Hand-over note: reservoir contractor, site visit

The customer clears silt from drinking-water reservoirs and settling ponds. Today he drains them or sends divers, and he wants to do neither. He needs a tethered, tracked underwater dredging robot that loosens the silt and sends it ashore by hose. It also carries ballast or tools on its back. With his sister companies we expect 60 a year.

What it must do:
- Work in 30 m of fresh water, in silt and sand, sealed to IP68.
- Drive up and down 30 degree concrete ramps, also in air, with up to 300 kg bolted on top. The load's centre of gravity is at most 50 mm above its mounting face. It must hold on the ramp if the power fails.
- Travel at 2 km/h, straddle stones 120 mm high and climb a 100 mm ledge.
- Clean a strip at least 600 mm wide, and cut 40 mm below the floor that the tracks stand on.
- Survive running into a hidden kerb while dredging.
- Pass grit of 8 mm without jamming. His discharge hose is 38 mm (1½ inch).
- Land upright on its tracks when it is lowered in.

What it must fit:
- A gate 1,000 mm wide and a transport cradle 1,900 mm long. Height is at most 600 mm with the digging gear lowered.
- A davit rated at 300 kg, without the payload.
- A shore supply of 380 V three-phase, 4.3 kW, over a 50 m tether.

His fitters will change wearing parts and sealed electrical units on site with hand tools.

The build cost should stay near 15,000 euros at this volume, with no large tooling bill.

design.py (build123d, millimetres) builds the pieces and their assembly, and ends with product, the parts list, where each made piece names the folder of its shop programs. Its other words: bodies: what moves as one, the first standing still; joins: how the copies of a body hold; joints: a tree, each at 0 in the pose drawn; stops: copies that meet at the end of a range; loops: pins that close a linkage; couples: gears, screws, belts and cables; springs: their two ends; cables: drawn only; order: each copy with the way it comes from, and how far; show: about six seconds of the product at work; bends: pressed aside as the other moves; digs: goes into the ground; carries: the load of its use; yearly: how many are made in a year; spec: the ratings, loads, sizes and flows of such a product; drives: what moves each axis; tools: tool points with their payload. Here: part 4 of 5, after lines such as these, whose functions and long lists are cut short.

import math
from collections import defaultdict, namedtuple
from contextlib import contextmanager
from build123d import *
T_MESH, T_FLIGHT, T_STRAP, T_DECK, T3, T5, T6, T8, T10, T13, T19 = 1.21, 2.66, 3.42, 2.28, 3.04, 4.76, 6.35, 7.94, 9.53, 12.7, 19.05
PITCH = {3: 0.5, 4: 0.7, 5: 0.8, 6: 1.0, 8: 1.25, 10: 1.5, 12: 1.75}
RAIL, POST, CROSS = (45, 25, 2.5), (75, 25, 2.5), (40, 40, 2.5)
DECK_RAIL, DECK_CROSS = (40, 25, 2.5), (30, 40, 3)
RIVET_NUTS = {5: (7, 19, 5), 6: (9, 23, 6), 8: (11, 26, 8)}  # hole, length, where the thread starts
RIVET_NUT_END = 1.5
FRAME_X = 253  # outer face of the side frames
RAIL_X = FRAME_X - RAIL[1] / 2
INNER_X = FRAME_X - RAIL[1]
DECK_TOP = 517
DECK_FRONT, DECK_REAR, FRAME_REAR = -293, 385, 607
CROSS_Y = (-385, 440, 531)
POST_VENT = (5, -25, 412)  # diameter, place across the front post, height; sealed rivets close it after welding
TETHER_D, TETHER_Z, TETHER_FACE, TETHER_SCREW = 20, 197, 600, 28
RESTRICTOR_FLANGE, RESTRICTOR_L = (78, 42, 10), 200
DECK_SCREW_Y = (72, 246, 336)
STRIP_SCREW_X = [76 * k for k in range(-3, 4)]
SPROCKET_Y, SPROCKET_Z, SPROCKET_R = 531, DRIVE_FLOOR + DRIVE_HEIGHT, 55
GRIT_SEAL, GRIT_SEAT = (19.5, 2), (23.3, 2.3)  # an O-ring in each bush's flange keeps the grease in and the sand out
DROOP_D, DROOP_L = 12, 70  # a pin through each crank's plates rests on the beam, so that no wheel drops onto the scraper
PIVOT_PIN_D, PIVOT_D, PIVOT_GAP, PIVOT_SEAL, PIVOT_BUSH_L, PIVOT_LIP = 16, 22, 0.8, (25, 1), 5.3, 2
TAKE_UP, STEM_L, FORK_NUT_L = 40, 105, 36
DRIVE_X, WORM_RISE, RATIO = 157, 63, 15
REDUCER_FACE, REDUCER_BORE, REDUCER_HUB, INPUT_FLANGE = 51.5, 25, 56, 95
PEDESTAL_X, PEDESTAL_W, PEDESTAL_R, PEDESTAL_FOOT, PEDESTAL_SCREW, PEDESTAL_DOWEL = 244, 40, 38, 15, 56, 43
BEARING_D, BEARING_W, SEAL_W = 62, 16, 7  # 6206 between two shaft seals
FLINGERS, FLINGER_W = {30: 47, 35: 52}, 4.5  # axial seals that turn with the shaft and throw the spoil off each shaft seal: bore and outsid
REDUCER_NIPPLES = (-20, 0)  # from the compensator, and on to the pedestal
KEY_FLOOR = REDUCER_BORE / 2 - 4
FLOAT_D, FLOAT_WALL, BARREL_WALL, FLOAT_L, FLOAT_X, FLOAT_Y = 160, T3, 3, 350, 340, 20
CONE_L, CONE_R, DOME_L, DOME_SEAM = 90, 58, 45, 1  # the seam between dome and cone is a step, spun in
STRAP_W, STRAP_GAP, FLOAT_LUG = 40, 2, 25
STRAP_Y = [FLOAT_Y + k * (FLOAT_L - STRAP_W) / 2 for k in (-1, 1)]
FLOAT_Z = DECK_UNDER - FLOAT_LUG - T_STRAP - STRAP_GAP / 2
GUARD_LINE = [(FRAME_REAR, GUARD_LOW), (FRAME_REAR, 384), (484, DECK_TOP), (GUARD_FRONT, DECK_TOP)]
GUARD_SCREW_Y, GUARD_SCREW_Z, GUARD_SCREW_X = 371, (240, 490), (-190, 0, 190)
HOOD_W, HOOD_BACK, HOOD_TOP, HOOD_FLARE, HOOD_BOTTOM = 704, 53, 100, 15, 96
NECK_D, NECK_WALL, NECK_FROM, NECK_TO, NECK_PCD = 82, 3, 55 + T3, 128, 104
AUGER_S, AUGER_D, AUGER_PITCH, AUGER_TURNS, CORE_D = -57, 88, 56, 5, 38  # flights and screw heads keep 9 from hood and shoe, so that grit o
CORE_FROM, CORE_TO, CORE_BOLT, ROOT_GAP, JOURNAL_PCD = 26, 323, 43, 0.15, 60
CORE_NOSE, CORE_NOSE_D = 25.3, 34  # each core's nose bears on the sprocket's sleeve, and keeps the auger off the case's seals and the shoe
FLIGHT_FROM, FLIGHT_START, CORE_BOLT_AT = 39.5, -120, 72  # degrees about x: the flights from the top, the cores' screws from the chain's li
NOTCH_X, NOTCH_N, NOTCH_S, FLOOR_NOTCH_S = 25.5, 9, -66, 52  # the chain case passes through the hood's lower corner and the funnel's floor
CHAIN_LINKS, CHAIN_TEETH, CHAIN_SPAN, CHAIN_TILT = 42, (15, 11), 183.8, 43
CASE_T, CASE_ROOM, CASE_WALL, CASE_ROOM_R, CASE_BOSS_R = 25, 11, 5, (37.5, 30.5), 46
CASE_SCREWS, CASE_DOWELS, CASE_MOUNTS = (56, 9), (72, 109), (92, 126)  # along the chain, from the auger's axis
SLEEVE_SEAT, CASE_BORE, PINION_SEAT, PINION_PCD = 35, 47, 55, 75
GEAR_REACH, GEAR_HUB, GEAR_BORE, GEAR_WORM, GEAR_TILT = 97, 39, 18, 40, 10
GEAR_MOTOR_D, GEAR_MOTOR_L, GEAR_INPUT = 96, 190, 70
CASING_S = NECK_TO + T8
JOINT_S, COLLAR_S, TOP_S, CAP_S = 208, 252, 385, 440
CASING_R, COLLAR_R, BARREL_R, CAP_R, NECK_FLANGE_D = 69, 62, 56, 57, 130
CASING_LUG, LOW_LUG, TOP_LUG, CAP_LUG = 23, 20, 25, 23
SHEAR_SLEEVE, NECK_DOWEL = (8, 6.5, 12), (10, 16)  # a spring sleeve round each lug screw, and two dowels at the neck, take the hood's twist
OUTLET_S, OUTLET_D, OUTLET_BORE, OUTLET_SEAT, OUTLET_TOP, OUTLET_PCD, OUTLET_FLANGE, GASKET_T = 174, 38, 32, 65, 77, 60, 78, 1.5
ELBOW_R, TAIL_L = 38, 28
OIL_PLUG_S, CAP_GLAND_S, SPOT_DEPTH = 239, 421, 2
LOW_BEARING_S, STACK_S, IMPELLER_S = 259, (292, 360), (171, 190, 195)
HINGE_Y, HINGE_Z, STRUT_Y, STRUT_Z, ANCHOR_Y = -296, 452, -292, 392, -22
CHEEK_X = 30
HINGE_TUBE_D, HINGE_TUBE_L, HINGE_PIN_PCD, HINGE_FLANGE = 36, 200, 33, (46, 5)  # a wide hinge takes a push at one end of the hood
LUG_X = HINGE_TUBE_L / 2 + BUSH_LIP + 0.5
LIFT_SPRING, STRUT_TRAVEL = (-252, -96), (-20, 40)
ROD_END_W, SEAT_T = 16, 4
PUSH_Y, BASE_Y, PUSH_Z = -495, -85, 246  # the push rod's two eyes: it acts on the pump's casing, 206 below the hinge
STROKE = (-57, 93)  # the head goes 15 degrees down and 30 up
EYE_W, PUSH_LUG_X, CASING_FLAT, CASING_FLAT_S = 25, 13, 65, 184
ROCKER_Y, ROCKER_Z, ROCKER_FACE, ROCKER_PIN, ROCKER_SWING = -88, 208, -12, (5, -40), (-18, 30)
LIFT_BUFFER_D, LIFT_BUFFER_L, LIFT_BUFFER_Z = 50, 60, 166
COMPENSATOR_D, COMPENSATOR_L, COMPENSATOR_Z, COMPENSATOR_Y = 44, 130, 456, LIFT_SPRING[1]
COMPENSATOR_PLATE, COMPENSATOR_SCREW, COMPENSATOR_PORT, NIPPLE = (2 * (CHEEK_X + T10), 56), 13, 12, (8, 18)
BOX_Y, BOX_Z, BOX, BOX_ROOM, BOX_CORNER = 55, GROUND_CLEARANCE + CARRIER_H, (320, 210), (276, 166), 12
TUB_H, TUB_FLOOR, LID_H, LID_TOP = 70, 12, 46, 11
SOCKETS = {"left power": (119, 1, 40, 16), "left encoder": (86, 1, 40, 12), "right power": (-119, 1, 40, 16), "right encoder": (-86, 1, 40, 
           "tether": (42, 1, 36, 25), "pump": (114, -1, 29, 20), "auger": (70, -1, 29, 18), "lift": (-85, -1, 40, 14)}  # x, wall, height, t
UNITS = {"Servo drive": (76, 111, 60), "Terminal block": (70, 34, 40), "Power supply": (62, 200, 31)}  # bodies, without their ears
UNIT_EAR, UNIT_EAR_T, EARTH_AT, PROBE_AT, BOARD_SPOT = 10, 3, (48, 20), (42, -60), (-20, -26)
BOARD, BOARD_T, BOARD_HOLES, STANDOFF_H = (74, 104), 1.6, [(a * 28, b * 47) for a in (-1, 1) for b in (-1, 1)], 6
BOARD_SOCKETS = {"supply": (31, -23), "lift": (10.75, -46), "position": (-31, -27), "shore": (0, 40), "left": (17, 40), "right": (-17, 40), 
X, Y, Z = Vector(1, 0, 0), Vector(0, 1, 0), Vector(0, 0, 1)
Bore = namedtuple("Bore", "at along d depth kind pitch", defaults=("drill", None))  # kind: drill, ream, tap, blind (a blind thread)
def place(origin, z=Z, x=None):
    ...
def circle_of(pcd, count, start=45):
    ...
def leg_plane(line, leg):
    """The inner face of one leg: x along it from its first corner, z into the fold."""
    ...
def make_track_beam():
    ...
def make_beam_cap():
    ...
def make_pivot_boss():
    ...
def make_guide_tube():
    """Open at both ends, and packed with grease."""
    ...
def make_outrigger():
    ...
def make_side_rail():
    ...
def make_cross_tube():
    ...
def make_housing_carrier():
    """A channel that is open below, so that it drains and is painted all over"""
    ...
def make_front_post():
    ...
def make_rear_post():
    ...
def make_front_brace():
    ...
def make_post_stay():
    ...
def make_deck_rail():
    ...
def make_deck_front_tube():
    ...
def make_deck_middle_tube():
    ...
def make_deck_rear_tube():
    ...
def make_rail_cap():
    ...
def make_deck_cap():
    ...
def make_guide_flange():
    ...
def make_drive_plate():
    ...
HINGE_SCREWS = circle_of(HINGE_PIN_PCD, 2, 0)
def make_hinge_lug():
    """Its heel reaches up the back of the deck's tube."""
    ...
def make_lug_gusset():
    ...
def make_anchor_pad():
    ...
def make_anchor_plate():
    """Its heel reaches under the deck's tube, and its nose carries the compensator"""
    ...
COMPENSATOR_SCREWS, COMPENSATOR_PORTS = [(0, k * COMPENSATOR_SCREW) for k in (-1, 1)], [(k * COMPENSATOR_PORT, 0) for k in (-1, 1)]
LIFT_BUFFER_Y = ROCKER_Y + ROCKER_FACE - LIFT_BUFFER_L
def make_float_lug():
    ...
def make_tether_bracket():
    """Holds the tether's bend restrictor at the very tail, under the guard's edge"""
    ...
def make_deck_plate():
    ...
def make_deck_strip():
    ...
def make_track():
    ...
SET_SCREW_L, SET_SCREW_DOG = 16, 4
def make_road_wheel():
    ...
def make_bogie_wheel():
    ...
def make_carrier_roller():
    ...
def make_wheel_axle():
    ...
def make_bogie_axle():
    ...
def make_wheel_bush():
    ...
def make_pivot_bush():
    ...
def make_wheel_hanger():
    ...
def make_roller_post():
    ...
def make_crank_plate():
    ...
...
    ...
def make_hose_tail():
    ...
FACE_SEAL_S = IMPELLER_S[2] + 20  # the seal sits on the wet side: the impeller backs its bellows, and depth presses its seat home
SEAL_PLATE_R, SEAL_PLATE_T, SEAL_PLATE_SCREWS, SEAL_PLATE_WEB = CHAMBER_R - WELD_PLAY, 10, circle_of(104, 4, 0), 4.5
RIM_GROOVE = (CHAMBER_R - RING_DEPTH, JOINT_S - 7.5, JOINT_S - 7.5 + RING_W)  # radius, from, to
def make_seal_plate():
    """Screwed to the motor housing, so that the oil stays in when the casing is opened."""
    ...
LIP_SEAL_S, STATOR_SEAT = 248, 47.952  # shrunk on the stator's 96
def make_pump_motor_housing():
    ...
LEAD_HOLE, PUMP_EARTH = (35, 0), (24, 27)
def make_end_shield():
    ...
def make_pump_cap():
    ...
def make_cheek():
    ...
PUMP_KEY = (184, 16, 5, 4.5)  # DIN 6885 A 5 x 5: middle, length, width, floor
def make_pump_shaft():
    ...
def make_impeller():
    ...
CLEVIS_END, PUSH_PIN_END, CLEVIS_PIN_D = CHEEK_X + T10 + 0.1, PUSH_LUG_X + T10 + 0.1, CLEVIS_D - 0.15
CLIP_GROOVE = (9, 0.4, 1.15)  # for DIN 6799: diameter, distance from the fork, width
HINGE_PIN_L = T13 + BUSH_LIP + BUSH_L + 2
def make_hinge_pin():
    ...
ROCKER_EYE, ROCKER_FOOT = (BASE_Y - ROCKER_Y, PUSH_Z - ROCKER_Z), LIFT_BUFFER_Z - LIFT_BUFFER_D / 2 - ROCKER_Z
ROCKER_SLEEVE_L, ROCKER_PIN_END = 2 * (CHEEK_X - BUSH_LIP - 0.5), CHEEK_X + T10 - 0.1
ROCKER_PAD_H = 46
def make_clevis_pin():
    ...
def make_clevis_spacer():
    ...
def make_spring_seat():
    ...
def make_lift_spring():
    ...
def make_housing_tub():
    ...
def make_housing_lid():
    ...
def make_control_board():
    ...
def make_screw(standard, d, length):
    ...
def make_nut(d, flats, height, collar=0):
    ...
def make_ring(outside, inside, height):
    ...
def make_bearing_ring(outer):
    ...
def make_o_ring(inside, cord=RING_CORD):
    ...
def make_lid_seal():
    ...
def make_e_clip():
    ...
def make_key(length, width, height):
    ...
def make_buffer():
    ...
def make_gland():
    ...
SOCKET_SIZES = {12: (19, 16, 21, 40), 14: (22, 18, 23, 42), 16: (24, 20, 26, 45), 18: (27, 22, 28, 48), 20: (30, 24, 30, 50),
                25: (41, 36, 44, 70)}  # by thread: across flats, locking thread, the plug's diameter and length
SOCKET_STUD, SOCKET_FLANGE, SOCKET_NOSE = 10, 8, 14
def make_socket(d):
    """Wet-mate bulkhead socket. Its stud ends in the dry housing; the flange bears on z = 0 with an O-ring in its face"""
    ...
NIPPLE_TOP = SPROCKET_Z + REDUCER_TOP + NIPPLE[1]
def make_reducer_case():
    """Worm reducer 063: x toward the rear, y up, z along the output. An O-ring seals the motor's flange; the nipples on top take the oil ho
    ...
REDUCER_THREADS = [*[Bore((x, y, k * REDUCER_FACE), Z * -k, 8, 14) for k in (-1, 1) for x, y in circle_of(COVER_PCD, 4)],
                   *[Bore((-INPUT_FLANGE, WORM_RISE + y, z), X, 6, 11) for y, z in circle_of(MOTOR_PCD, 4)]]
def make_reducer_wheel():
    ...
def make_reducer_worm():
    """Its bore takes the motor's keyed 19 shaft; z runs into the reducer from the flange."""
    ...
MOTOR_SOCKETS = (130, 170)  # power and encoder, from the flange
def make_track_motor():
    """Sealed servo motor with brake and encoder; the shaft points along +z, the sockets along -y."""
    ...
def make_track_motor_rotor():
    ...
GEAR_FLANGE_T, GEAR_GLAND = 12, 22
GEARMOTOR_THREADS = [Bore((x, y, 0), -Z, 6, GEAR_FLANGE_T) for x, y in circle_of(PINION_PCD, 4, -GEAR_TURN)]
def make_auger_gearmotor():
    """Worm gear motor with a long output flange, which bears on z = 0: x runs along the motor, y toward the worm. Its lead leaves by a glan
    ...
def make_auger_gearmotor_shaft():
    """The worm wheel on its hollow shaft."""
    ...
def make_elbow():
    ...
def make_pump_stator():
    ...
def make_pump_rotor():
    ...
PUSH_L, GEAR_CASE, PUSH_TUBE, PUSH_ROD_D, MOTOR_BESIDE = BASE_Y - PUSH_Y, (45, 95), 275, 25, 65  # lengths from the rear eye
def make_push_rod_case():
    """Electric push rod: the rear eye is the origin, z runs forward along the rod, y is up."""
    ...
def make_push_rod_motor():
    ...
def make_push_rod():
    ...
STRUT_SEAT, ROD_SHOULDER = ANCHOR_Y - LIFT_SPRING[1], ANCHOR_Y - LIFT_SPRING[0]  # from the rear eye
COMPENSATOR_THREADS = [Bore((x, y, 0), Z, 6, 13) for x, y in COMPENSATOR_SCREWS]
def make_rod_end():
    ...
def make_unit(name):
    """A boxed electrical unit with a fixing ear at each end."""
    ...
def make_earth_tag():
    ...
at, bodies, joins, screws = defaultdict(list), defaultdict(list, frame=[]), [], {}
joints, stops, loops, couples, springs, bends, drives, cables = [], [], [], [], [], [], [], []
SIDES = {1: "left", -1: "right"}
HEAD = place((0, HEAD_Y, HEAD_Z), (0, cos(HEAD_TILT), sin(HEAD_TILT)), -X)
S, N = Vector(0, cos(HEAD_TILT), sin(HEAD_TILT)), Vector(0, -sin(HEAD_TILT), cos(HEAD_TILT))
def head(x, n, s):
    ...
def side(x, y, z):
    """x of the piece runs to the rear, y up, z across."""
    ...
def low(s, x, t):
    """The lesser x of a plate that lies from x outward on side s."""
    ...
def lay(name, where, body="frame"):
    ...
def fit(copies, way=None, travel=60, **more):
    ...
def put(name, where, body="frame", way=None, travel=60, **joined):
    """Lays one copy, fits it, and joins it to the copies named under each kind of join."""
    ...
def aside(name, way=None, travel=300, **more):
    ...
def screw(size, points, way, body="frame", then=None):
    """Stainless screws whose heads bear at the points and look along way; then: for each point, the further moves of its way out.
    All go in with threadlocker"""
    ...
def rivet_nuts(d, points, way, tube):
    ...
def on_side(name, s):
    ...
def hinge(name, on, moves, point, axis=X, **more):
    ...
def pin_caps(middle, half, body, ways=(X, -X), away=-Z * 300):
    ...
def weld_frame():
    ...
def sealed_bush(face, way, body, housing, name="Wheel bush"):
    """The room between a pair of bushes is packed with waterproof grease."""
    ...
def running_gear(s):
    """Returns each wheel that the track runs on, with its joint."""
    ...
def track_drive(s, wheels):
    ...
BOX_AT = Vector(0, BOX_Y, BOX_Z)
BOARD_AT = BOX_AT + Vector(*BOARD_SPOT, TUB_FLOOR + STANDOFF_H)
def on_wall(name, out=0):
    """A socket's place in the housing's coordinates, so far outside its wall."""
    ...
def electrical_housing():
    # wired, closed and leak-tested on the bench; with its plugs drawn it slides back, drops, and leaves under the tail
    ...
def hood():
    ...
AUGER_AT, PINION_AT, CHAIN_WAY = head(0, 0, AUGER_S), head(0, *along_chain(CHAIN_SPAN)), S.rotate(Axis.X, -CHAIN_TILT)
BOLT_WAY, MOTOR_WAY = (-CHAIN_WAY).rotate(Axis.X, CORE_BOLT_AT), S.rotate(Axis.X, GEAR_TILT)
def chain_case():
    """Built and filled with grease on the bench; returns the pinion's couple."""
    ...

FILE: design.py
def auger():
    taper = math.degrees(math.asin((CASE_ROOM_R[0] - CASE_ROOM_R[1]) / CHAIN_SPAN))
    with aside("chain case", CHAIN_WAY.rotate(Axis.X, -taper), 200):
        couples.append(chain_case())
    for out in (X, -X):
        screw("ISO4762 M8x20", [head(0, *along_chain(distance)) + out * (CASE_T + 0.05 + T6) for distance in CASE_MOUNTS], out, "head")
    with aside("auger shaft", path=[X * (AUGER_SHAFT_END + NOTCH_X + 10), -S * 120]):
        put("Auger shaft", place(AUGER_AT, X, BOLT_WAY), "auger")
        put(f"Key 8x7x{AUGER_KEY}", place(AUGER_AT + BOLT_WAY * KEY_FLOOR, BOLT_WAY, X), "auger", BOLT_WAY, 20)
    for s in SIDES:
        out = X * s
        with aside(f"{SIDES[s]} auger half", path=[out * (AUGER_SHAFT_END - CORE_NOSE + 0.5), N * 10 - S * 140]):
            core = put("Auger core", place(AUGER_AT, out, BOLT_WAY), "auger")
            before = []
            for k in range(2 * AUGER_TURNS):
                across = Z.rotate(Axis.X, FLIGHT_START + 180 * k)
                where = place(AUGER_AT + out * (FLIGHT_FROM + k * AUGER_PITCH / 2), out, across)
                before = [put("Right-hand flight" if s > 0 else "Left-hand flight", where, "auger", X.cross(across), weld=[core, *before])]
            sealed_bush(AUGER_AT + out * CORE_TO, out, "auger", core)
        screw("ISO4762 M6x40", [AUGER_AT + out * CORE_BOLT + BOLT_WAY * CORE_D / 2], BOLT_WAY, "auger")
        face = AUGER_AT + out * (HOOD_W / 2 + T6)
        put("Auger journal", place(face, out, N), "head", out)
        screw("ISO7380 M6x12", [face + out * JOURNAL_T + N * a + S * b for a, b in circle_of(JOURNAL_PCD, 4)], out, "head")
    motor = [lay("Auger gearmotor", place(PINION_AT - X * CASE_T, X, MOTOR_WAY), "head"),
             lay("Auger gearmotor shaft", place(PINION_AT + X * PINION_KEY[0], X, CHAIN_WAY), "auger pinion")]
    fit(motor, -X, GEAR_FAR)
    screw("ISO4762 M6x65", [(place(PINION_AT, X, CHAIN_WAY) * Pos(x, y, CASE_T + PINION_CAP_T)).position for x, y in PINION_SCREWS], X, "head")
    hinge("auger", "head", "auger", AUGER_AT)
    hinge("auger pinion", "head", "auger pinion", PINION_AT)
    # 39 N m at 70 r/min from the gear motor, through the chain's 15:11 at 95%, is 50 N m at 51 r/min; the inverter allows twice that, 3.3 kN in a chain of 18
    drives.append({"joint": "auger", "by": motor, "rated": 48, "peak": 100, "speed": 300})


def shear_sleeves(s, way):
    fit([lay("Shear sleeve", HEAD * Pos(x, n, s - SHEAR_SLEEVE[2] / 2), "head") for x, n in LUGS], way, 20)


def pump():
    on = lambda s: HEAD * Pos(0, 0, s)
    housing = put("Pump motor housing", HEAD, "head")
    put("Lip seal", on(LIP_SEAL_S), "head", -S, press=housing)
    stator = put("Pump stator", HEAD, "head", S, 130, press=housing)
    with aside("pump rotor", S, 240):
        shaft = put("Pump shaft", HEAD, "pump")
        rotor = put("Pump rotor", HEAD, "pump", -S, 200, press=shaft)
        for name, s, way in (("Bearing 6203", LOW_BEARING_S, -S), ("Bearing 6202", TOP_S, S)):
            rings = [lay(name + " inner", on(s), "pump"), lay(name + " outer", on(s), "head")]
            fit(rings, way, 110)
            joins.append([rings[0], shaft, "press"])
    put("End shield", HEAD, "head", S)
    earth = HEAD * Pos(*PUMP_EARTH, TOP_S + 6)
    put("Earth tag", earth, "head", S)
    screw("ISO4762 M4x8", [earth.position + S * UNIT_EAR_T], S, "head")
    put("O-ring 98", on(TOP_S - RING_DEPTH + RING_CORD / 2), "head", S)
    shear_sleeves(TOP_S, S)
    with aside("pump cap", S):
        cap = put("Pump cap", HEAD, "head")
        cheeks = [put("Cheek", place(head(s * (CHEEK_X + T10 * (s > 0)), 0, 0), -X, N), "head", S, weld=cap) for s in SIDES]
        tube = put("Hinge tube", side(-HINGE_TUBE_L / 2, HINGE_Y, HINGE_Z), "head", X, HINGE_TUBE_L, weld=cheeks)
        for way in (X, -X):
            sealed_bush(Vector(0, HINGE_Y, HINGE_Z) + way * HINGE_TUBE_L / 2, way, "head", tube, "Hinge bush")
        put("Gland M16", place(head(SPOT_DEPTH - CAP_R, 0, CAP_GLAND_S), -X), "head", -X)
    screw("ISO4762 M6x40", [head(x, n, TOP_S + CAP_LUG) for x, n in LUGS], S, "head", lambda p: [X * p.X * 3])
    put("O-ring 84", on(JOINT_S + RING_DEPTH - RING_CORD / 2), "head", -S)
    cup = put("Seal plate", HEAD, "head", -S)
    screw("ISO4762 M5x14", [head(x, n, JOINT_S - SEAL_PLATE_WEB) for x, n in SEAL_PLATE_SCREWS], -S, "head", lambda p: [-S * 10])
    seal = [lay("Mechanical seal head", on(IMPELLER_S[2]), "pump"), lay("Mechanical seal seat", on(FACE_SEAL_S), "head")]
    fit(seal, -S, 80)
    joins.extend([[seal[0], shaft, "press"], [seal[1], cup, "press"]])
    put("Key 5x5x16", place(head(-PUMP_KEY[3], 0, PUMP_KEY[0]), -X, S), "pump", -X, 20)
    put("Impeller", HEAD, "pump", -S)
    put("Impeller washer", on(IMPELLER_S[0] - 2), "pump", -S)
    screw("ISO4762 M5x14", [head(0, 0, IMPELLER_S[0] - 2)], -S, "pump")
    put("O-ring 117", on(RIM_GROOVE[1] + RING_W / 2), "head", -S)
    shear_sleeves(JOINT_S, -S)
    outlet = lambda n: place(head(0, n, OUTLET_S), N, S)
    with aside("pump casing", -S, 70):
        casing = put("Pump casing", HEAD, "head")
        pipe = put("Outlet pipe", outlet(OUTLET_SEAT), "head", N, weld=casing)
        put("Outlet flange", outlet(OUTLET_TOP), "head", N, weld=pipe)
        for s in SIDES:
            put("Push lug", place(head(s * (PUSH_LUG_X + T10 * (s > 0)), 0, 0), -X, N), "head", -N, weld=casing)
        for x, n in NECK_DOWELS:
            put("Neck dowel", place(head(x, n, CASING_S + NECK_DOWEL_DEPTH - 0.5), -S), "head", -S, press=casing)
    screw("ISO4762 M6x35", [head(x, n, JOINT_S + LOW_LUG) for x, n in LUGS], S, "head", lambda p: [X * p.X * 3])
    plug = head(SPOT_DEPTH - COLLAR_R, 0, OIL_PLUG_S)
    put("Sealing washer M8", place(plug, -X), "head", -X)
    screw("ISO7380 M8x12", [plug - X * 1.5], -X, "head")
    put("Outlet gasket", outlet(OUTLET_TOP + T8), "head", N)
    top = OUTLET_TOP + 2 * T8 + GASKET_T
    with aside("outlet elbow", N, 60):
        flange = put("Elbow flange", outlet(top - T8), "head")
        elbow = put("Elbow", outlet(top), "head", N, weld=flange)
        put("Hose tail", place(head(0, top + ELBOW_R, OUTLET_S + ELBOW_R), S), "head", S, weld=elbow)
    screw("ISO7380 M6x16", [head(x, top, OUTLET_S + s) for x, s in OUTLET_SCREWS], N, "head", lambda p: [X * p.X * 6])
    hinge("pump", "head", "pump", head(0, 0, LOW_BEARING_S), -S)
    drives.append({"joint": "pump", "by": [stator, rotor], "rated": 2.5, "peak": 6, "speed": 17400})


def pin(name, centre, end, body, away, clip=-Z):
    fit([lay(name, place(centre, -X), body)], path=[X * (2 * end + 30), away])
    put("E-clip", place(centre - X * (end + CLIP_GROOVE[1]), -X, -clip), body, clip, 25)


def clevis(centre, body):
    fit([lay("Clevis spacer", place(centre + way * (ROD_END_W / 2 + 0.1), way), body) for way in (X, -X)], -Z)
    pin("Clevis pin", centre, CLEVIS_END, body, -Y * 900)


def rocker():
    pivot = Vector(0, ROCKER_Y, ROCKER_Z)
    buffer = lay("Lift buffer", place((0, LIFT_BUFFER_Y, LIFT_BUFFER_Z), Y))
    fit([buffer], path=[Y * 14, -Z * 100])
    with aside("rocker", path=[Y * 12, -Z * 140]):
        tube = put("Rocker sleeve", place(pivot - X * ROCKER_SLEEVE_L / 2, X), "rocker")
        plates = [put("Rocker plate", side(low(s, PUSH_LUG_X, T10), ROCKER_Y, ROCKER_Z), "rocker", X * s, weld=tube) for s in SIDES]
        pad = put("Rocker pad", place(pivot + Y * ROCKER_FACE + Z * (ROCKER_FOOT + ROCKER_PAD_H / 2), Y, X), "rocker", -Y, weld=plates)
        for way in (X, -X):
            sealed_bush(pivot + way * ROCKER_SLEEVE_L / 2, way, "rocker", tube, "Hinge bush")
    put("Rocker pin", place(pivot, X), way=X, travel=90)
    pin_caps(pivot, CHEEK_X + T10, "frame")
    stop = put("Droop pin", place(pivot + Vector(-DROOP_L / 2, *ROCKER_PIN), X), "rocker", X, DROOP_L + 10, press=plates)
    hinge("head float", "frame", "rocker", pivot, range=list(ROCKER_SWING), holds_by="load")
    stops.extend({"joint": "head float", "at": angle, "between": [stop, "Push rod anchor-1"]} for angle in ROCKER_SWING)
    bends.extend([buffer, copy] for copy in (pad, *plates))


def dredge_head():
    pivot, eye, anchor = Vector(0, HINGE_Y, HINGE_Z), Vector(0, STRUT_Y, STRUT_Z), Vector(0, ANCHOR_Y, STRUT_Z)
    push, base, seat = Vector(0, PUSH_Y, PUSH_Z), Vector(0, BASE_Y, PUSH_Z), Vector(0, COMPENSATOR_Y, COMPENSATOR_Z)
    fit([lay("Compensator", place(seat, -Y, X))], path=[[0, -22, 0], [0, 0, 120]])
    screw("ISO4762 M6x16", [seat + Vector(x, T6, z) for x, z in COMPENSATOR_SCREWS], Y)
    with aside("strut", path=[[0, 0, -30], [0, -650, 0]]):
        fit([lay("Strut body", place(anchor, -Y, X), "strut body"), lay("Strut rod", place(anchor, -Y, X), "strut rod")])
        coil = put("Lift spring", place((0, LIFT_SPRING[0], STRUT_Z), Y), "strut body", -Y, 200)
        put("Spring seat", place((0, LIFT_SPRING[0] - SEAT_T, STRUT_Z), Y), "strut rod", -Y)
        put("Rod end", place((0, LIFT_SPRING[0] - SEAT_T, STRUT_Z), -Y, X), "strut rod", -Y)
    clevis(anchor, "frame")
    rocker()
    forward = place(base, -Y, X)
    unit = [lay("Push rod case", forward, "push rod case"), lay("Push rod", forward, "push rod")]
    fit([*unit, lay("Push rod motor", forward * Pos(MOTOR_BESIDE, 0, GEAR_CASE[1]), "push rod case")], -Y, 560)
    pin("Push rod pin", base, PUSH_PIN_END, "rocker", Z * 400, Z)
    with aside("head", -Y, 500):
        hood()
        with aside("pump", S, 60):
            pump()
        screw("ISO4762 M6x16", [head(x, n, NECK_TO) for x, n in NECK_SCREWS], -S, "head", lambda p: [N * N.dot(p - head(0, 0, 0)) * 5])
        auger()
    for way in (X, -X):
        face = pivot + way * (LUG_X + T13)
        fit([lay("Hinge pin", place(face, way, Y))], path=[way * (HINGE_PIN_L + 5), -Y * 600])
        screw("ISO4762 M6x16", [face + way * HINGE_FLANGE[1] + Y * y for y, _ in HINGE_SCREWS], way, then=lambda p: [-Z * 60])
    clevis(eye, "head")
    pin("Push rod pin", push, PUSH_PIN_END, "head", -Z * 200)
    hinge("head lift", "frame", "head", pivot, -X, range=[-18, 38])  # follows the push rod, whose end switches stop it at about -15 and 30, and the rocker
    hinge("push rod swing", "rocker", "push rod case", base, -X, range=[-27, 50])
    hinge("strut swing", "frame", "strut body", anchor, range=[-3, 3])
    joints.extend([{"name": "push rod", "type": "slide", "on": "push rod case", "moves": "push rod", "at": base - Y * PUSH_TUBE, "axis": -Y, "range": list(STROKE)},
                   {"name": "strut", "type": "slide", "on": "strut body", "moves": "strut rod", "at": anchor - Y * STRUT_SEAT, "axis": -Y, "range": list(STRUT_TRAVEL)}])
    loops.extend([{"between": ["push rod", "head"], "at": push, "axis": X}, {"between": ["strut rod", "head"], "at": eye, "axis": X}])
    springs.append({"copy": coil, "from": ["strut rod", Vector(0, LIFT_SPRING[0], STRUT_Z)], "to": ["strut body", Vector(0, LIFT_SPRING[1], STRUT_Z)]})
    # the tracks push the lip along the floor, 450 below the hinge, with 1.1 kN empty, 2.9 laden and 3.5 at their rated torque: with the head's weight the rod holds 2.9, 6.6 and 7.8 kN
    drives.append({"joint": "push rod", "by": unit, "rated": 10000, "peak": 10000, "speed": 6, "brake": True})  # no brake of its own: its screw locks itself


def covers():
    deck = {s: [Vector(s * RAIL_X, y, DECK_TOP) for y in DECK_SCREW_Y] for s in SIDES}
    strip = [Vector(x, DECK_FRONT + DECK_CROSS[0] / 2, DECK_TOP) for x in STRIP_SCREW_X]
    top = [Vector(x, GUARD_SCREW_Y, DECK_TOP) for x in GUARD_SCREW_X]
    flanks = {s: [Vector(s * FRAME_X, GUARD_SCREW_Y, z) for z in GUARD_SCREW_Z] for s in SIDES}
    rivet_nuts(5, strip, Z, "Deck front tube-1")
    rivet_nuts(6, top, Z, "Deck rear tube-1")
    for s in SIDES:
        rivet_nuts(5, deck[s], Z, on_side("Deck rail", s))
        for way in (X, -X):
            vent = Vector(s * RAIL_X, DECK_FRONT + POST[0] / 2 + POST_VENT[1], POST_VENT[2]) + way * POST[1] / 2
            put("Vent rivet", place(vent, way), way=way, travel=15, crimp=on_side("Front post", s))
    for name in ("Deck plate", "Deck rear plate"):
        put(name, Pos(0, 0, DECK_TOP), way=Z)
    put("Deck strip", Pos(0, strip[0].Y, DECK_TOP), way=Z)
    screw("ISO7380 M5x16", [*(p + Z * T_DECK for p in (*deck[1], *deck[-1])), *(p + Z * T3 for p in strip)], Z)
    with aside("guard", Z, 320):
        back = put("Guard back", side(0, 0, 0))
        for leg, name in enumerate(("Rear mesh", "Slope mesh", "Top mesh")):
            put(name, side(0, 0, 0) * leg_plane(GUARD_LINE, leg).location, way=(0, -1, -1), weld=back)
        for s in SIDES:
            with aside(f"{SIDES[s]} guard side", X * s):
                frame = put("Guard side", side(low(s, FRAME_X, T3), 0, 0))
                put("Side mesh", side(low(s, FRAME_X - T_MESH, T_MESH), 0, 0), way=-X * s, weld=frame)
            joins.append([frame, back, "weld"])
    screw("ISO7380 M6x16", [p + Z * T3 for p in top], Z)
    for s in SIDES:
        out = X * s
        screw("ISO7380 M6x16", [p + out * T3 for p in flanks[s]], out)
        with aside(f"{SIDES[s]} float", out, 100):
            barrel = put("Float barrel", place((s * FLOAT_X, FLOAT_Y - FLOAT_L / 2, FLOAT_Z), Y))
            for k, y in zip((-1, 1), STRAP_Y):
                put("Float end", place((s * FLOAT_X, FLOAT_Y + k * (FLOAT_L / 2 + CONE_L + DOME_L), FLOAT_Z), -Y * k), way=Y * k, weld=barrel)
            for k, y in zip((-1, 1), STRAP_Y):
                put("Float strap", place((s * FLOAT_X, y, FLOAT_Z), Y, out), way=Y * k, travel=190, clamp=barrel)
        screw("ISO4762 M8x20", [(s * RAIL_X, y, FLOAT_Z - STRAP_GAP / 2 - T_STRAP) for y in STRAP_Y], -Z,
              then=lambda p: [-out * 120, Y * (STRAP_Y[0] - 20 - p.Y), Z * 200])


weld_frame()
track_wheels = {s: running_gear(s) for s in SIDES}
for hand in SIDES:
    track_drive(hand, track_wheels[hand])
dredge_head()
electrical_housing()
covers()


def cable(d, *points, finish="black rubber"):
    cables.append({"d": d, "finish": finish, "through": [[body, Vector(p), Vector(way).normalized()] for body, p, way in points]})


def wire(d, finish, *points):
    """A lead inside the housing, in the housing's coordinates."""
    cable(d, *[("frame", BOX_AT + Vector(p), way) for p, way in points], finish=finish)


def socket(name, height=8):
    """Where a plug sits on the board, in the housing's coordinates."""
    return BOARD_AT - BOX_AT + Vector(*BOARD_SOCKETS[name], BOARD_T + height)


def from_plug(name):
    _, wall, _, d = SOCKETS[name]
    return "frame", BOX_AT + on_wall(name, SOCKET_FLANGE + SOCKET_SIZES[d][3]), Y * wall


def tail(name):
    """Where a lead ends on the dry side of a socket."""
    return on_wall(name, -SOCKET_STUD), Y * SOCKETS[name][1]


def over_the_hinge(out, under, z):
    """Tied up the left front post and along the hinge's lugs, to a loop beside the head's hinge; out: how far it keeps from them."""
    y, loop = DECK_FRONT + DECK_CROSS[0] + 12 + out, -LUG_X - 34 - out
    return [("frame", (INNER_X - 68, under, BOX_Z + 24), X), ("frame", (INNER_X - out, y + out, 300), Z), ("frame", (INNER_X - out, y + out, 420), Z),
            ("frame", (INNER_X - 70, y, z), -X), ("frame", (-LUG_X, y, z), -X), ("frame", (loop, y, z - 36), -Z), ("frame", (loop, HINGE_Y - 4, z - 76), -Y)]


# Supply. The shore cabinet takes 380 V three-phase, 4.3 kW. It holds the earth-leakage breaker, the fuses, the stop button, whose contactor
# cuts every rail, so that all drives stop and the track brakes close, and all that is too big or too hot for the housing: the rectifier with its 1.5 kW
# braking resistor, the pump's contactor and overload relay, and the auger's inverter. The tether (11 x 2.5, and a pair with its common in a screen) is held
# in its bend restrictor and plugs into the housing's wall; its cores and the screen take 15 of the 16 poles, and go on to the terminal block.
# Earth goes to the tag on the housing's floor, by the housing's screws to the frame, and on in each motor cable. No plug fits the socket of another kind of circuit.
#   540 V DC, 6 A, 16 A peak: both servo drives (3 A each, 8 A peak). Downhill they return up to 1 kW to the braking resistor.
#     While the pump or the auger runs, the controller holds both track motors to 1.2 kW together at their shafts.
#     Track motor and brake: its servo drive, by the power cable (4 x 1.5 + 2 x 0.5, M16). Encoder: the same drive, by the encoder cable (M12).
#   380 V, 2 A, 12 A at the start: from the contactor ashore to the pump, by the pump cable (4 x 1.5, M20).
#   380 V, 0.9 A, 1.8 A peak: from the inverter ashore, which limits the torque, to the auger's gear motor, by the auger cable (4 x 0.75, M18), outside the duct.
#   220 V, 1.8 A: the power supply.
#   24 V, 14.6 A, from the power supply; 12.7 A with all at their peak: push rod (9 A, 10.4 A peak), both brakes (0.5 A each), both drives' logic (0.6 A each), board (0.1 A).
#     Push rod with its end switches, by the lift cable (2 x 1.5 + 3 x 0.25, M14): the board's two relays choose the way while no current flows, its transistor
#     ramps the motor up, an amplifier reads its shunt, and its comparator chops the current at 10.4 A, at the start and in a stall alike.
#   5 V, 0.2 A, from the board's converter: controller, its clock, gate driver, shunt amplifier, comparator, the isolated RS-485 transceiver, the push rod's potentiometer,
#     which gives the depth of cut, and the leak probe on the housing's floor.
#   RS-485 Modbus: shore > pair and common > both servo drives and the board, each by an isolated port; the board ends the line with 120 ohms, and biases
#     and clamps it. The screen is earthed ashore, and ends on a way of its own at the terminal block.
for hand, word in SIDES.items():
    for kind, d, reach, x in (("power", 9, MOTOR_SOCKETS[1], 55), ("encoder", 6, MOTOR_SOCKETS[0], 40)):
        y, z = SPROCKET_Y - INPUT_FLANGE - reach, SPROCKET_Z + WORM_RISE
        cable(d, from_plug(f"{word} {kind}"), ("frame", (hand * x, y, z - 50), Z), ("frame", (hand * (DRIVE_X - 54), y, z), X * hand))
    # oil hoses from the compensator to the reducer, and on to the pedestal
    cable(NIPPLE[0] + 2, ("frame", (hand * COMPENSATOR_PORT, COMPENSATOR_Y + NIPPLE[1], COMPENSATOR_Z), Y), ("frame", (hand * COMPENSATOR_PORT, 70, COMPENSATOR_Z), Y),
          ("frame", (hand * DRIVE_X, SPROCKET_Y - 100, COMPENSATOR_Z), Y), ("frame", (hand * DRIVE_X, SPROCKET_Y + REDUCER_NIPPLES[0], NIPPLE_TOP), -Z))
    port = PEDESTAL_X - PEDESTAL_W / 2 + PORT_Z
    cable(NIPPLE[0] + 2, ("frame", (hand * DRIVE_X, SPROCKET_Y, NIPPLE_TOP), Z), ("frame", (hand * (DRIVE_X + port) / 2, SPROCKET_Y, NIPPLE_TOP + 38), X * hand),
          ("frame", (hand * port, SPROCKET_Y, NIPPLE_TOP), -Z), ("frame", (hand * port, SPROCKET_Y, SPROCKET_Z + PORT_FACE + NIPPLE[1]), -Z))
cable(TETHER_D, from_plug("tether"), ("frame", (0, CROSS_Y[1], TETHER_Z), Y), ("frame", (0, TETHER_FACE + RESTRICTOR_L, TETHER_Z), Y))
cable(9, from_plug("pump"), *over_the_hinge(6, -125, DECK_TOP - 14), ("head", head(-CAP_R - 30, 0, CAP_GLAND_S), X), ("head", head(-44, 0, CAP_GLAND_S), X))
for k, colour in ((-1, "brown"), (0, "black"), (1, "grey")):
    cable(2.5, ("head", head(-46, 2.7 * k, CAP_GLAND_S), X), ("head", head(-LEAD_HOLE[0], 3.5 * k, TOP_S + 20), -S),
          ("head", head(-LEAD_HOLE[0], 3.5 * k, STACK_S[1] + 16), -S), finish=colour + " plastic")
cable(2.5, ("head", head(-46, 0, CAP_GLAND_S + 2.7), X), ("head", head(-30, 12, CAP_GLAND_S - 4), -S + N * 0.4),
      ("head", head(-PUMP_EARTH[0], PUMP_EARTH[1] - 9, TOP_S + 9), -S), finish="green plastic")
gland = PINION_AT - X * (CASE_T + GEAR_REACH) + X.cross(MOTOR_WAY) * GEAR_WORM + MOTOR_WAY * (GEAR_INPUT + GEAR_MOTOR_L + GEAR_GLAND)
cable(7, from_plug("auger"), *over_the_hinge(17, -140, DECK_TOP - 26), ("head", gland, -MOTOR_WAY))
cable(7, from_plug("lift"), ("frame", (-85, -150, 215), (0.3, -1, 0.5)), ("push rod case", (-35, BASE_Y - 75, PUSH_Z), X))
wire(6, "grey plastic", ((23, 58, 36), X), tail("tether"))
wire(2.5, "green plastic", ((23, 50, 18), X), ((EARTH_AT[0] - 9, 14, 22), (0.5, -1, 0)), ((EARTH_AT[0], EARTH_AT[1] - 9, TUB_FLOOR + UNIT_EAR_T), -Z))
wire(4, "grey plastic", ((23, 45, 46), X), ((60, 45, 46), X))
wire(4, "grey plastic", ((-47, 45, 46), -X), ((-60, 45, 46), -X))
wire(4, "grey plastic", ((-12, 60, 52), Z), ((-12, 66, 80), Z), ((-12, 31, 90), -Y))
wire(4, "grey plastic", ((23, 42, 38), X), ((40, 22, 40), -Y), ((40, -48, 40), -Y), ((62, -66, 40), X), ((99, -66, 36), X), tail("pump"))
wire(3.5, "grey plastic", ((23, 42, 28), X), ((34, 26, 30), -Y), ((34, -52, 28), -Y), ((54, -71, 28), X), tail("auger"))
for hand, word in SIDES.items():
    for kind, d in (("power", 5), ("encoder", 4)):
        end = tail(f"{word} {kind}")
        wire(d, "grey plastic", ((end[0].X, UNITS["Servo drive"][1] / 2, end[0].Z), Y), end)
    wire(2.5, "red plastic", ((hand * 44, -31, 86), -Y), ((hand * 48, -46, 72), -Z), ((hand * 60, -46, 58), X * hand))
wire(4, "red plastic", ((11, -31, 88), -Y), ((11, -49, 66), -Z), (socket("supply", 12), -Z))
wire(4, "red plastic", (socket("lift", 12), Z), ((-35, -66, 56), -X), ((-70, -68, 46), -X), tail("lift"))
wire(2.5, "violet plastic", (socket("position"), Z), ((-58, -68, 42), -X - Y), ((-72, -74, 36), -X), (tail("lift")[0] - Z * 4, -Y))
wire(2, "black plastic", (socket("leak"), Z), ((-30, -56, 48), X), ((14, -60, 46), X), ((PROBE_AT[0] - 13, PROBE_AT[1], TUB_FLOOR + 2), -Z))
wire(3, "violet plastic", ((socket("shore").X, 38, 46), -Y), (socket("shore"), -Z))
wire(3, "violet plastic", (socket("left"), Z), ((24, socket("left").Y, 54), X), ((60, socket("left").Y, 54), X))
wire(3, "violet plastic", (socket("right"), Z), ((-40, socket("right").Y, 44), Z), ((-60, socket("right").Y, 56), -X))

BLACK, PALE, WHITE, RED, YELLOW = "#2a2a2c paint", "#d8cdd6 paint", "#f2f0f0 paint", "#c0181c paint", "#a9a510 paint"
MADE = {
    ("mild steel S235", BLACK): ["Track beam", "Beam cap", "Pivot boss", "Guide tube", "Outrigger", "Side rail", "Rail cap", "Cross tube", "Housing carrier",
        "Front post", "Rear post", "Front brace", "Post stay", "Deck rail", "Deck front tube", "Deck middle tube", "Deck rear tube", "Deck cap",
        "Drive plate", "Hinge lug", "Lug gusset", "Anchor pad", "Anchor plate", "Float lug", "Tether bracket", "Deck plate", "Deck strip",
        "Push rod anchor", "Push lug", "Compensator plate", "Payload lug", "Gearmotor shoe", "Shoe side", "Case hanger", "Hood rib", "Hinge tube",
        "Anchor tube", "Buffer seat", "Rocker plate", "Rocker pad", "Rocker sleeve", "Rail end cap", "Deck rail cap", "Key sleeve", "Guard bush", "Deck rear plate",
        "Scraper arm", "Scraper", "Float strap", "Hood", "Hood end", "Funnel", "Funnel plate", "Funnel floor", "Neck", "Neck flange", "Hood brace", "Auger core",
        "Right-hand flight", "Left-hand flight", "Pump casing", "Outlet pipe", "Outlet flange", "Elbow flange", "Hose tail", "Pump cap", "Cheek"],
    ("mild steel S235", PALE): ["Crank plate", "Crank sleeve", "Fork plate", "Fork yoke", "Guide flange", "Thrust plate"],
    ("steel C45", PALE): ["Sprocket"],
    ("wear steel 450 HB", BLACK): ["Cutting bar"],
    ("mild steel S235", RED): ["Guard back", "Guard side"],
    ("mild steel S235", WHITE): ["Rear mesh", "Slope mesh", "Top mesh", "Side mesh"],
    ("spring steel", WHITE): ["Bogie spring"],
    ("stainless steel 316", "stainless steel"): ["Wheel axle", "Bogie axle", "Bogie pin", "Idler axle", "Spring seat", "Seal plate",
        "Fork stem", "Pedestal shim", "Clevis pin", "Pivot sleeve", "Rocker pin", "Auger shaft"],
    ("stainless steel 420", "stainless steel"): ["Drive shaft", "Pump shaft", "Push rod pin", "Impeller", "Auger sprocket", "Pinion shaft"],
    ("stainless steel 316", BLACK): ["Auger journal", "Hinge pin"],
    ("spring steel", RED): ["Lift spring"],
    ("aluminium 6061-T6", PALE): ["Wheel hanger", "Roller post", "Reducer cover", "Pin cap"],
    ("aluminium 6061-T6", "#b06414 paint"): ["Pedestal"],
    ("aluminium 6061-T6", RED): ["Shaft cap"],
    ("aluminium 6061-T6", BLACK): ["Pump motor housing", "Chain case", "Pinion cap"],
    ("aluminium 6061-T6", "aluminium"): ["End shield"],
    ("aluminium 6061-T6", "#8f97b0 anodised aluminium"): ["Housing tub", "Housing lid"],
    ("aluminium 6061-T6", YELLOW): ["Float barrel"],
    ("aluminium 5052-H32", YELLOW): ["Float end"],
    ("acetal (POM)", "#d8cdd6 plastic"): ["Road wheel", "Bogie wheel", "Carrier roller", "Idler"],
    ("acetal (POM)", "white plastic"): ["Wheel bush"],
    ("acetal (POM)", "black plastic"): ["Clevis spacer"],
    ("phosphor bronze", "bronze"): ["Pivot bush", "Hinge bush", "Case bush"],
    ("rubber NBR", "black rubber"): ["Outlet gasket"],
    ("FR4", "green"): ["Control board"],
}

# The large blanks that a hand meets are too long for the tumbler: they are brushed on both faces before bending, welding and paint, which breaks every cut edge
BRUSHED_EDGE = 0.3
BRUSHED = ("Deck plate", "Deck rear plate", "Deck strip", "Guard back", "Guard side", "Rear mesh", "Slope mesh", "Top mesh", "Side mesh", "Hood", "Cutting bar", "Housing carrier")


def threads(holes):
    return [{"male": False, "d": h.d, "pitch": h.pitch or PITCH[h.d], "from": Vector(h.at), "to": Vector(h.at) + h.along * h.depth} for h in holes]


def stud(d, pitch, start, end):
    return [{"male": True, "d": d, "pitch": pitch, "from": [0, 0, start], "to": [0, 0, end]}]


def bought(name, finish, material, grams, **more):
    return {"bought": name, "finish": finish, "material": material, "grams": grams, **more}


def standard(name):
    return {"bought": name, "finish": "stainless steel", "material": "stainless steel 316"}


REDUCER = "submersible worm reducer size 063, 15:1, 25 bore, 80 B14 input with O-ring groove, unvented, filled with food-grade oil, with two oil nipples, IP68"
MOTOR = "submersible AC servo motor 380 V 1.5 kW 1500 r/min, 24 V brake, 2500-line encoder, IP68"
BEARING = "ball bearing 6206, stainless, open, 30 x 62 x 16"
GEARMOTOR = "submersible worm gear motor size 040, 20:1, 18 bore, output flange, permanent-magnet three-phase 380 V 0.37 kW 1400 r/min, 70 r/min 39 N m, filled with food-grade oil, with gland and lead, IP68"
PUMP_MOTOR = "frameless induction motor, stator and rotor, 380 V 0.75 kW 2900 r/min, with thermal cut-out"
PUSH_ROD = "submersible electric linear actuator 24 V 9 A, 10 kN, 18 kN static, 6 mm/s, 150 stroke, self-locking, with food-grade grease, end switches and position potentiometer, IP68"
STRUT = "stainless oil damper strut, filled with food-grade oil, 60 stroke, with spring seat and 12 eye"
FACE_SEAL = "mechanical shaft seal 17, rubber bellows, silicon carbide faces"
STEEL = "stainless steel 316"
SOCKET_RATINGS = ((12, "8 poles, 60 V 2 A", 44), (14, "5 poles, 60 V 12 A", 58), (16, "6 poles, 600 V 12 A", 76), (18, "4 poles, 600 V 6 A", 96),
                  (20, "4 poles, 600 V 16 A", 120))  # thread, rating, grams
BOUGHT = {
    "Track": bought("rubber track 170 wide, 41 pitch, with steel cords, drive bars and twin guide horns", "#38383a rubber", "rubber NR", 12000),
    "Bump stop": bought("rubber buffer 25 x 20 with M6 x 18 stud", "black rubber", "rubber NR", 18, threads=stud(6, 1, 0, -18)),
    "Reducer case": bought(REDUCER, "#15558c paint", "aluminium A380", 3600, threads=threads(REDUCER_THREADS)),
    "Reducer wheel": bought(REDUCER, "steel", "phosphor bronze", 1900),
    "Reducer worm": bought(REDUCER, "steel", "case-hardening steel 16MnCr5", 700),
    "Track motor": bought(MOTOR, "#e4e2e6 paint", "aluminium 6061-T6", 7000),
    "Track motor rotor": bought(MOTOR, "steel", "steel C45", 3500),
    "Bearing 6206 inner": bought(BEARING, "stainless steel", "stainless steel 420", 70),
    "Bearing 6206 outer": bought(BEARING, "stainless steel", "stainless steel 420", 130),
    "Shaft seal 30": bought("shaft seal 30 x 62 x 7, in a stainless case", "#e4e2e6 paint", "rubber NBR", 25),
    "Shaft seal 35": bought("shaft seal 35 x 52 x 7", "black rubber", "rubber NBR", 14),
    **{f"Flinger {d}": bought(f"axial shaft seal {d} x {outside} x {FLINGER_W}, in a stainless flinger", "stainless steel", "rubber NBR", 9) for d, outside in FLINGERS.items()},
    "Hose nipple": bought("hose nipple M6 for 8 hose, with sealing ring", "stainless steel", STEEL, 8, threads=stud(6, 1, 0, -5)),
    "Circlip 62": bought("internal circlip DIN 472 62 x 2", "stainless steel", "stainless steel 420", 12, flexible=True),

    "Set screw M8x16": bought("set screw ISO 4028 M8 x 16, dog point", "stainless steel", STEEL, 5, threads=stud(8, 1.25, 0, SET_SCREW_DOG - SET_SCREW_L)),
    "Grit seal": {"bought": f"ORING {GRIT_SEAL[0]}x{GRIT_SEAL[1]}", "material": "rubber NBR"},
    "Pivot seal": {"bought": f"ORING {PIVOT_SEAL[0]}x{PIVOT_SEAL[1]}", "material": "rubber NBR"},
    "Fork nut": bought("coupling nut DIN 6334 M12 x 36", "stainless steel", STEEL, 55, threads=threads([Bore((0, 0, 0), Z, 12, FORK_NUT_L)])),
    **{f"Rivet nut M{d}": bought(f"closed-end rivet nut M{d}, flush head, knurled, sealed", "stainless steel", STEEL, round(0.13 * d * d),
                                 threads=threads([Bore((0, 0, -start), -Z, d, length - start - RIVET_NUT_END)])) for d, (_, length, start) in RIVET_NUTS.items()},
    "Vent rivet": bought("closed-end blind rivet 5 x 9, sealed", BLACK, STEEL, 2),
    "Leak probe": bought("self-adhesive leak probe strip 30 x 10, with its lead", "white plastic", "PET", 1),
    "Auger gearmotor": bought(GEARMOTOR, BLACK, "aluminium A380", 6200, threads=threads(GEARMOTOR_THREADS)),
    "Auger gearmotor shaft": bought(GEARMOTOR, "steel", "phosphor bronze", 600),
    "Auger chain": bought(f"roller chain ISO 606 08B-1, {CHAIN_LINKS} links, endless", "steel", "steel C45", 370),
    "Case seal": bought(f"pressure shaft seal {SLEEVE_SEAT} x {CASE_BORE} x {SEAL_W}, 5 bar, with dust lip", "black rubber", "rubber NBR", 10),
    "Shear sleeve": bought("slotted spring sleeve ISO 13337 8 x 12, for an M6 screw", "stainless steel", "stainless spring steel 301", 2),
    "Lift buffer": bought("polyurethane buffer 50 x 60, 95 Shore A, with M10 x 12 stud", "black rubber", "TPU", 175, threads=stud(10, 1.5, 0, -12)),
    "Bend restrictor": bought("polyurethane bend restrictor for a 20 tether, 120 radius, with flange and potted strain member", "black rubber", "TPU", 190),
    "Pump stator": bought(PUMP_MOTOR, "copper", "electrical steel M400-50A", 3100),
    "Pump rotor": bought(PUMP_MOTOR, "steel", "electrical steel M400-50A", 720),
    "Mechanical seal head": bought(FACE_SEAL, "black rubber", "rubber NBR", 40),
    "Mechanical seal seat": bought(FACE_SEAL, "black", "silicon carbide", 12),
    "Lip seal": bought("shaft seal 17 x 35 x 7", "black rubber", "rubber NBR", 8),
    "Elbow": bought("welding elbow 38 x 3, 90 degrees, short radius", BLACK, "mild steel S235", 155),
    "Push rod case": bought(PUSH_ROD, BLACK, "aluminium A380", 2400),
    "Push rod motor": bought(PUSH_ROD, BLACK, "aluminium 6061-T6", 1850),
    "Push rod": bought(PUSH_ROD, "stainless steel", STEEL, 700),
    "Strut body": bought(STRUT, BLACK, STEEL, 480),
    "Strut rod": bought(STRUT, "stainless steel", STEEL, 240, threads=stud(12, 1.75, ROD_SHOULDER, ROD_SHOULDER + 20)),
    "Compensator": bought("oil pressure compensator 100 ml, 0.3 bar, two hose nipples", "#dcd8ec paint", "aluminium 6061-T6", 380, threads=threads(COMPENSATOR_THREADS)),
    "Rod end": bought("rod end, 12 bore, female M12", "stainless steel", STEEL, 95, threads=threads([Bore((0, 0, 0), Z, 12, 19)])),
    "Tether socket": bought("wet-mate bulkhead socket M25 x 1.5 with O-ring, keyed, 16 poles, 600 V 20 A, IP68", "stainless steel", STEEL, 240,
                            threads=stud(25, 1.5, 0, -SOCKET_STUD) + stud(SOCKET_SIZES[25][1], 1.5, SOCKET_FLANGE + SOCKET_NOSE, SOCKET_FLANGE)),
    "Tether plug": bought("wet-mate cable plug with locking sleeve, 16 poles, 600 V 20 A, IP68", "black plastic", "acetal (POM)", 120,
                          threads=threads([Bore((0, 0, 0), Z, SOCKET_SIZES[25][1], SOCKET_NOSE, "tap", 1.5)])),
    **{f"Socket M{d}": bought(f"wet-mate bulkhead socket M{d} x 1.5 with O-ring, keyed, {rating}, IP68", "stainless steel", STEEL, grams,
                              threads=stud(d, 1.5, 0, -SOCKET_STUD) + stud(SOCKET_SIZES[d][1], 1.5, SOCKET_FLANGE + SOCKET_NOSE, SOCKET_FLANGE))
       for d, rating, grams in SOCKET_RATINGS},
    **{f"Plug M{d}": bought(f"wet-mate cable plug with locking sleeve, {rating}, IP68", "black plastic", "acetal (POM)", grams / 2,
                            threads=threads([Bore((0, 0, 0), Z, SOCKET_SIZES[d][1], SOCKET_NOSE, "tap", 1.5)])) for d, rating, grams in SOCKET_RATINGS},
    "Servo drive": bought("servo drive module for a 540 V DC bus, 4 A, 12 A peak, base-plate cooled, isolated Modbus port, with brake output", "dark grey paint", "aluminium 6061-T6", 520),
    "Power supply": bought("slim power supply 220 V to 24 V 350 W, fused, base-plate cooled", "aluminium", "aluminium 5052-H32", 680),
    "Terminal block": bought("terminal block 600 V 20 A, 16 ways", "grey plastic", "PA6 V0", 110),
    "Earth tag": bought("ring terminal M4", "tin", "copper", 2),
    "Board spacer": bought("spacer sleeve 6 x 3.2 x 6", "white plastic", "PA6", 0.2),
    "Lid seal": bought("O-ring 283 x 3", "black rubber", "rubber NBR", 8),
    "Impeller washer": bought("large washer 5.3 x 20 x 2", "stainless steel", STEEL, 5),
    "Sealing washer M8": bought("bonded sealing washer 8.7 x 14 x 1.5", "stainless steel", STEEL, 1),
    "Gland M16": {"bought": "GLAND M16"},
    **{f"O-ring {d}": {"bought": f"ORING {d}x2.5", "material": "rubber NBR"} for d in (55, 84, 98, 117)},
    **{f"Bearing {n} {ring}": {"bought": f"BEARING {n}"} for n in (6202, 6203) for ring in ("inner", "outer")},
    **{f"Key {size}": bought(f"parallel key DIN 6885 A {size}", "stainless steel", STEEL, grams) for size, grams in (("8x7x63", 27), ("8x7x40", 17), ("6x6x50", 14), ("5x5x16", 3))},
    **{f"Washer M{d}": standard(f"ISO7089 M{d}") for d in (8, 12)},
    "Nut M12": standard("ISO4032 M12"), "Lock nut M8": standard("ISO7040 M8"),
    "Dowel": standard("ISO2338 8x22"), "Neck dowel": standard(f"ISO2338 {NECK_DOWEL[0]}x{NECK_DOWEL[1]}"), "Droop pin": standard(f"ISO2338 {DROOP_D}x{DROOP_L}"), "E-clip": standard("DIN6799 9"),
    **{name: standard(f"{kind} M{d}x{length}") for name, (kind, d, length) in screws.items()},
}


def copies(name, piece):
    return [where * piece for where in at[name]]


if __name__ == "__main__":
    assembly = Compound(children=[
        *copies("Side rail", make_side_rail()),  # Side rail
        *copies("Cross tube", make_cross_tube()),  # Cross tube
        *copies("Housing carrier", make_housing_carrier()),  # Housing carrier
        *copies("Tether bracket", make_tether_bracket()),  # Tether bracket
        *copies("Outrigger", make_outrigger()),  # Outrigger
        *copies("Track beam", make_track_beam()),  # Track beam
        *copies("Beam cap", make_beam_cap()),  # Beam cap
        *copies("Guide tube", make_guide_tube()),  # Guide tube
        *copies("Guide flange", make_guide_flange()),  # Guide flange
        *copies("Rail cap", make_rail_cap()),  # Rail cap
        *copies("Front post", make_front_post()),  # Front post
        *copies("Rear post", make_rear_post()),  # Rear post
        *copies("Front brace", make_front_brace()),  # Front brace
        *copies("Post stay", make_post_stay()),  # Post stay
        *copies("Drive plate", make_drive_plate()),  # Drive plate
        *copies("Deck rail", make_deck_rail()),  # Deck rail
        *copies("Float lug", make_float_lug()),  # Float lug
        *copies("Deck front tube", make_deck_front_tube()),  # Deck front tube
        *copies("Deck middle tube", make_deck_middle_tube()),  # Deck middle tube
        *copies("Deck rear tube", make_deck_rear_tube()),  # Deck rear tube
        *copies("Anchor pad", make_anchor_pad()),  # Anchor pad
        *copies("Deck cap", make_deck_cap()),  # Deck cap
        *copies("Hinge lug", make_hinge_lug()),  # Hinge lug
        *copies("Lug gusset", make_lug_gusset()),  # Lug gusset
        *copies("Anchor plate", make_anchor_plate()),  # Anchor plate
        *copies("Housing tub", make_housing_tub()),  # Housing tub
        *copies("Gland M16", make_gland()),  # Gland M16
        *copies("Servo drive", make_unit("Servo drive")),  # Servo drive
        *copies("Power supply", make_unit("Power supply")),  # Power supply
        *copies("Terminal block", make_unit("Terminal block")),  # Terminal block
        *copies("Earth tag", make_earth_tag()),  # Earth tag
        *copies("Cap screw M4x8", make_screw("ISO4762", 4, 8)),  # Cap screw M4x8
        *copies("Board spacer", make_ring(6, 3.2, STANDOFF_H)),  # Board spacer
        *copies("Control board", make_control_board()),  # Control board
        *copies("Cap screw M3x14", make_screw("ISO4762", 3, 14)),  # Cap screw M3x14
        *copies("Lid seal", make_lid_seal()),  # Lid seal
        *copies("Housing lid", make_housing_lid()),  # Housing lid
        *copies("Cap screw M6x60", make_screw("ISO4762", 6, 60)),  # Cap screw M6x60
        *copies("Tether socket", make_socket(25)),  # Tether socket
        *copies("Wheel hanger", make_wheel_hanger()),  # Wheel hanger
        *copies("Wheel bush", make_wheel_bush()),  # Wheel bush
        *copies("Wheel axle", make_wheel_axle()),  # Wheel axle
        *copies("Road wheel", make_road_wheel()),  # Road wheel
        *copies("Roller post", make_roller_post()),  # Roller post
        *copies("Carrier roller", make_carrier_roller()),  # Carrier roller
        *copies("Bump stop", make_buffer()),  # Bump stop
        *copies("Crank sleeve", make_crank_sleeve()),  # Crank sleeve
        *copies("Crank plate", make_crank_plate()),  # Crank plate
        *copies("Bogie axle", make_bogie_axle()),  # Bogie axle
        *copies("Bogie wheel", make_bogie_wheel()),  # Bogie wheel
        *copies("Bogie spring", make_bogie_spring()),  # Bogie spring
        *copies("Pivot bush", make_pivot_bush()),  # Pivot bush
        *copies("Bogie pin", make_bogie_pin()),  # Bogie pin
        *copies("Pin cap", make_pin_cap()),  # Pin cap
        *copies("Cap screw M8x20", make_screw("ISO4762", 8, 20)),  # Cap screw M8x20
        *copies("Scraper arm", make_scraper_arm()),  # Scraper arm
        *copies("Button screw M5x10", make_screw("ISO7380", 5, 10)),  # Button screw M5x10
        *copies("Scraper", make_scraper()),  # Scraper
        *copies("Button screw M8x16", make_screw("ISO7380", 8, 16)),  # Button screw M8x16
        *copies("Fork yoke", make_fork_yoke()),  # Fork yoke
        *copies("Fork stem", make_fork_stem()),  # Fork stem
        *copies("Fork plate", make_fork_plate()),  # Fork plate
        *copies("Idler", make_idler()),  # Idler
        *copies("Idler axle", make_idler_axle()),  # Idler axle
        *copies("Thrust plate", make_thrust_plate()),  # Thrust plate
        *copies("Washer M12", make_ring(24, 13, 2.5)),  # Washer M12
        *copies("Hex bolt M12x180", make_screw("ISO4017", 12, 180)),  # Hex bolt M12x180
        *copies("Nut M12", make_nut(12, 18, 10.8)),  # Nut M12
        *copies("Reducer case", make_reducer_case()),  # Reducer case
        *copies("Reducer wheel", make_reducer_wheel()),  # Reducer wheel
        *copies("Reducer worm", make_reducer_worm()),  # Reducer worm
        *copies("Track motor", make_track_motor()),  # Track motor
        *copies("Track motor rotor", make_track_motor_rotor()),  # Track motor rotor
        *copies("Cap screw M6x20", make_screw("ISO4762", 6, 20)),  # Cap screw M6x20
        *copies("Drive shaft", make_drive_shaft()),  # Drive shaft
        *copies("Key 8x7x63", make_key(62.9, 8, 7)),  # Key 8x7x63
        *copies("Sprocket", make_sprocket()),  # Sprocket
        *copies("Shaft cap", make_shaft_cap()),  # Shaft cap
        *copies("Reducer cover", make_reducer_cover()),  # Reducer cover
        *copies("Button screw M6x12", make_screw("ISO7380", 6, 12)),  # Button screw M6x12
        *copies("Track", make_track()),  # Track
        *copies("Hood", make_hood()),  # Hood
        *copies("Hood end", make_hood_end()),  # Hood end
        *copies("Funnel", make_funnel()),  # Funnel
        *copies("Funnel plate", make_funnel_plate()),  # Funnel plate
        *copies("Neck", make_neck()),  # Neck
        *copies("Neck flange", make_neck_flange()),  # Neck flange
        *copies("Hood brace", make_hood_brace()),  # Hood brace
        *copies("Auger gearmotor", make_auger_gearmotor()),  # Auger gearmotor
        *copies("Auger gearmotor shaft", make_auger_gearmotor_shaft()),  # Auger gearmotor shaft
        *copies("Auger core", make_auger_core()),  # Auger core
        *copies("Right-hand flight", make_right_hand_flight()),  # Right-hand flight
        *copies("Left-hand flight", make_left_hand_flight()),  # Left-hand flight
        *copies("Auger journal", make_auger_journal()),  # Auger journal
        *copies("Pump motor housing", make_pump_motor_housing()),  # Pump motor housing
        *copies("Lip seal", make_ring(35.3, 17, SEAL_W)),  # Lip seal
        *copies("Pump stator", make_pump_stator()),  # Pump stator
        *copies("Pump shaft", make_pump_shaft()),  # Pump shaft
        *copies("Pump rotor", make_pump_rotor()),  # Pump rotor
        *copies("Bearing 6203 inner", make_ring(24.4, 17, 12)),  # Bearing 6203 inner
        *copies("Bearing 6203 outer", make_ring(40, 24.5, 12)),  # Bearing 6203 outer
        *copies("Bearing 6202 inner", make_ring(21.4, 15, 11)),  # Bearing 6202 inner
        *copies("Bearing 6202 outer", make_ring(35, 21.5, 11)),  # Bearing 6202 outer
        *copies("End shield", make_end_shield()),  # End shield
        *copies("O-ring 98", make_o_ring(98)),  # O-ring 98
        *copies("Pump cap", make_pump_cap()),  # Pump cap
        *copies("Cheek", make_cheek()),  # Cheek
        *copies("Cap screw M6x35", make_screw("ISO4762", 6, 35)),  # Cap screw M6x35
        *copies("Mechanical seal head", make_ring(30, 16.5, 20)),  # Mechanical seal head
        *copies("Mechanical seal seat", make_ring(30.08, 18, 8)),  # Mechanical seal seat
        *copies("O-ring 84", make_o_ring(84)),  # O-ring 84
        *copies("Seal plate", make_seal_plate()),  # Seal plate
        *copies("Key 5x5x16", make_key(15.9, 5, 5)),  # Key 5x5x16
        *copies("Impeller", make_impeller()),  # Impeller
        *copies("Impeller washer", make_ring(20, 5.3, 2)),  # Impeller washer
        *copies("Cap screw M5x14", make_screw("ISO4762", 5, 14)),  # Cap screw M5x14
        *copies("Pump casing", make_pump_casing()),  # Pump casing
        *copies("Outlet pipe", make_outlet_pipe()),  # Outlet pipe
        *copies("Outlet flange", make_outlet_flange()),  # Outlet flange
        *copies("Sealing washer M8", make_ring(14, 8.7, 1.5)),  # Sealing washer M8
        *copies("Button screw M8x12", make_screw("ISO7380", 8, 12)),  # Button screw M8x12
        *copies("Outlet gasket", make_outlet_gasket()),  # Outlet gasket
        *copies("Elbow flange", make_elbow_flange()),  # Elbow flange
        *copies("Elbow", make_elbow()),  # Elbow
        *copies("Hose tail", make_hose_tail()),  # Hose tail
        *copies("Button screw M6x16", make_screw("ISO7380", 6, 16)),  # Button screw M6x16
        *copies("Cap screw M6x16", make_screw("ISO4762", 6, 16)),  # Cap screw M6x16
        *copies("Hinge pin", make_hinge_pin()),  # Hinge pin
        *copies("Push rod case", make_push_rod_case()),  # Push rod case
        *copies("Push rod", make_push_rod()),  # Push rod
        *copies("Push rod motor", make_push_rod_motor()),  # Push rod motor
        *copies("Lift spring", make_lift_spring()),  # Lift spring
        *copies("Spring seat", make_spring_seat()),  # Spring seat
        *copies("Rod end", make_rod_end()),  # Rod end
        *copies("Clevis spacer", make_clevis_spacer()),  # Clevis spacer
        *copies("Clevis pin", make_clevis_pin()),  # Clevis pin
        *copies("E-clip", make_e_clip()),  # E-clip
        *copies("Deck plate", make_deck_plate()),  # Deck plate
        *copies("Deck strip", make_deck_strip()),  # Deck strip
        *copies("Guard back", make_guard_back()),  # Guard back
        *copies("Rear mesh", make_rear_mesh()),  # Rear mesh
        *copies("Slope mesh", make_slope_mesh()),  # Slope mesh
        *copies("Top mesh", make_top_mesh()),  # Top mesh
        *copies("Guard side", make_guard_side()),  # Guard side
        *copies("Side mesh", make_side_mesh()),  # Side mesh
        *copies("Float barrel", make_float_barrel()),  # Float barrel
        *copies("Float end", make_float_end()),  # Float end
        *copies("Float strap", make_float_strap()),  # Float strap
        *copies("Pivot boss", make_pivot_boss()),  # Pivot boss
        *copies("Fork nut", make_nut(12, 19, FORK_NUT_L)),  # Fork nut
        *copies("Pedestal", make_pedestal()),  # Pedestal
        *copies("Bearing 6206 inner", make_bearing_ring(False)),  # Bearing 6206 inner
        *copies("Bearing 6206 outer", make_bearing_ring(True)),  # Bearing 6206 outer
        *copies("Shaft seal 30", make_ring(BEARING_D + 0.3, 30, SEAL_W)),  # Shaft seal 30
